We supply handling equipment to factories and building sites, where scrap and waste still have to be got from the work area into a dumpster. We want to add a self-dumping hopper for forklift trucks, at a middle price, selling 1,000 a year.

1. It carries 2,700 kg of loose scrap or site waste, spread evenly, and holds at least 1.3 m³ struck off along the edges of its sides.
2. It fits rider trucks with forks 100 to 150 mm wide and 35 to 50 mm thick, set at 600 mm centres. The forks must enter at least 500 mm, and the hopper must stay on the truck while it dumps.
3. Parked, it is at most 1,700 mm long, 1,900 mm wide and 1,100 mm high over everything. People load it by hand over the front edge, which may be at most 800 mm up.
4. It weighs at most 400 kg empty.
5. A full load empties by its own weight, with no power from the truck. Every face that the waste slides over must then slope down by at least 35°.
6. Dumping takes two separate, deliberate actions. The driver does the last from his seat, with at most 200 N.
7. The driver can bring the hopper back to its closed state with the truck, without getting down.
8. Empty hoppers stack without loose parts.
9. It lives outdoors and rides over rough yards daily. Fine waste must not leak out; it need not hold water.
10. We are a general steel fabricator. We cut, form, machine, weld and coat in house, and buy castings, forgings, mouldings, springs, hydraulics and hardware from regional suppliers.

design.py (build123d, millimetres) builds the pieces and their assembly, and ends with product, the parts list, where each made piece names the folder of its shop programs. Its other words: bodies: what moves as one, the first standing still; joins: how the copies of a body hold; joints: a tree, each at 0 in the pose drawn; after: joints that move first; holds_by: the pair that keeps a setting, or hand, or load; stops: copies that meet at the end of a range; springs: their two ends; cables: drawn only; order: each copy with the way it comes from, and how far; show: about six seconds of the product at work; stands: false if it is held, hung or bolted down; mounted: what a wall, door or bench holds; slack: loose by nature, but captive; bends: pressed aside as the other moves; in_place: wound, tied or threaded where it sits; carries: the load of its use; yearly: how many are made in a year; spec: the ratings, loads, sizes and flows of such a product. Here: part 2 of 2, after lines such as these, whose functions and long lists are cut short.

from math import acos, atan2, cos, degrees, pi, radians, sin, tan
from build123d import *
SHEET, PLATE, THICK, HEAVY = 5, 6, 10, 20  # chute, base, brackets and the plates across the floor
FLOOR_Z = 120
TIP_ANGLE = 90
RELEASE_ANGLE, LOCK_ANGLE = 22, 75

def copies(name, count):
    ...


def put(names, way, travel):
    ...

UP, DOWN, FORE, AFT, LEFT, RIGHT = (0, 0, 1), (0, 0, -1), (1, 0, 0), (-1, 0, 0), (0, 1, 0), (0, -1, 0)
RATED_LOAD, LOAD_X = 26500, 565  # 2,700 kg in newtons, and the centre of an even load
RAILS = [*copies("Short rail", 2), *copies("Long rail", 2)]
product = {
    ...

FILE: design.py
    "order": [
        {"group": "chute", "steps": [
            {"put": ["Shell-1"]},
            put("Side wall-1", RIGHT, 50), put("Side wall-2", LEFT, 50),
            put("Top rim-1", RIGHT, 50), put("Falling rim-1", RIGHT, 50), put("Top rim-2", LEFT, 50), put("Falling rim-2", LEFT, 50),
            put("Cross rim-1", AFT, 50), put("Cross rim-2", FORE, 50),
            # The frame is welded up in a jig, with an alignment bar through its four holes
            {"group": "frame", "steps": [{"put": ["Cross plate-1"]}, put("Strike plate-1", AFT, 50), put(RAILS, UP, 80)]},
            put("@frame", DOWN, 80),
            put(copies("Foot pad", 2), DOWN, 80), put(copies("Stud", 8), DOWN, 100), put(copies("Bar bracket", 2), AFT, 50),
            {"group": "roller", "steps": [{"put": ["Latch roller-1"]}, put("Roller bush-1", RIGHT, 30), put("Roller bush-2", LEFT, 30)]},
            put("@roller", AFT, 60), put("Latch bar-1", RIGHT, 110), put("Bar cotter-1", AFT, 50),
            put(copies("Foot", 2), DOWN, 120),
            put(copies("Stud nut", 8), DOWN, 120)]},
        {"group": "levers", "steps": [
            {"put": ["Hub-1"]}, put("Latch lever-1", RIGHT, 40), put("Release lever-1", LEFT, 100), put("Torsion spring-1", LEFT, 100)]},
        {"put": ["Deck-1"]},
        put("Backing plate-1", RIGHT, 650),
        put("Rib-2", RIGHT, 400), put("Rib-3", LEFT, 400), put("Rib-1", RIGHT, 250), put("Rib-4", LEFT, 250),
        put(["Fork shoe-1", "Fork sill-1"], RIGHT, 250), put(["Fork shoe-2", "Fork sill-2"], LEFT, 250),
        put("Base side-1", RIGHT, 50), put("Base side-2", LEFT, 50), put(copies("Receiver", 2), FORE, 50),
        put(["Shaft bracket-1", "Chain bracket-1", *copies("Rest pad", 2)], UP, 50),
        put("@chute", UP, 250),
        {"put": ["Hinge pin-1"], "path": [[0, 300, 0], [0, 0, -130]]},
        {"put": ["Hinge pin-2"], "path": [[0, -300, 0], [0, 0, -130]]},
        put(copies("Cotter pin", 2), AFT, 60),
        put("Bumper-1", DOWN, 80),
        *[{"put": copies(name, 2), "path": [[75, 0, 0], [0, 0, -80]]} for name in ("Bumper washer", "Bumper screw")],
        {"put": copies("Bumper nut", 2), "path": [[-80, 0, 0], [0, 0, -80]]},
        put("@levers", AFT, 150), put("Lever shaft-1", LEFT, 250), put("Shaft washer-1", RIGHT, 30), put("Cotter pin-3", AFT, 100),
        put("Lock toggle-1", UP, 150), put("Stop pin-1", RIGHT, 30),
        {"put": ["Pivot screw-1"], "path": [[0, -45, 0], [-60, 0, 0]]},
        *[{"put": [name], "path": [[0, 25, 0], [-60, 0, 0]]} for name in ("Wave washer-1", "Pivot washer-1", "Pivot nut-1")],
        put(["Handle-1", "Swage sleeve-1", *copies("Wire clamp", 2)], AFT, 100),  # they are swaged and clamped onto the cable
        {"put": ["Lap link-1", "Chain-1", "Quick link-1"], "in_place": "opened"},  # the lap link is hammered shut, the quick link screwed shut
    ],
    "show": [
        {"move": {"lock": LOCK_ANGLE}, "seconds": 0.7},
        {"move": {"release": RELEASE_ANGLE}, "seconds": 0.5},
        {"move": {"tip": TIP_ANGLE}, "seconds": 1.8},
        {"move": {"release": 0}, "seconds": 0.5},
        {"move": {"tip": 5.5}, "seconds": 1.6},
        {"move": {"tip": 2.5, "release": 14, "roller": 90}, "seconds": 0.3},  # the roller pushes the hook aside
        {"move": {"tip": 0}, "seconds": 0.2},
        {"move": {"release": 0}, "seconds": 0.2},
        {"move": {"lock": 0}, "seconds": 0.5},
    ],
    "stands": False, "mounted": ["Deck-1"],  # parked, it stands by itself; it tips only while a truck's forks hold the base
    "carries": [{"on": ["Shell-1"], "newtons": RATED_LOAD, "at": [LOAD_X, 0, FLOOR_Z + SHEET]}],  # loose waste spreads over floor and front wall
    "spec": {"size": [1515, 1700, 975], "grams": 350000, "loads": [{"joint": "release", "newtons": 400}]},
}
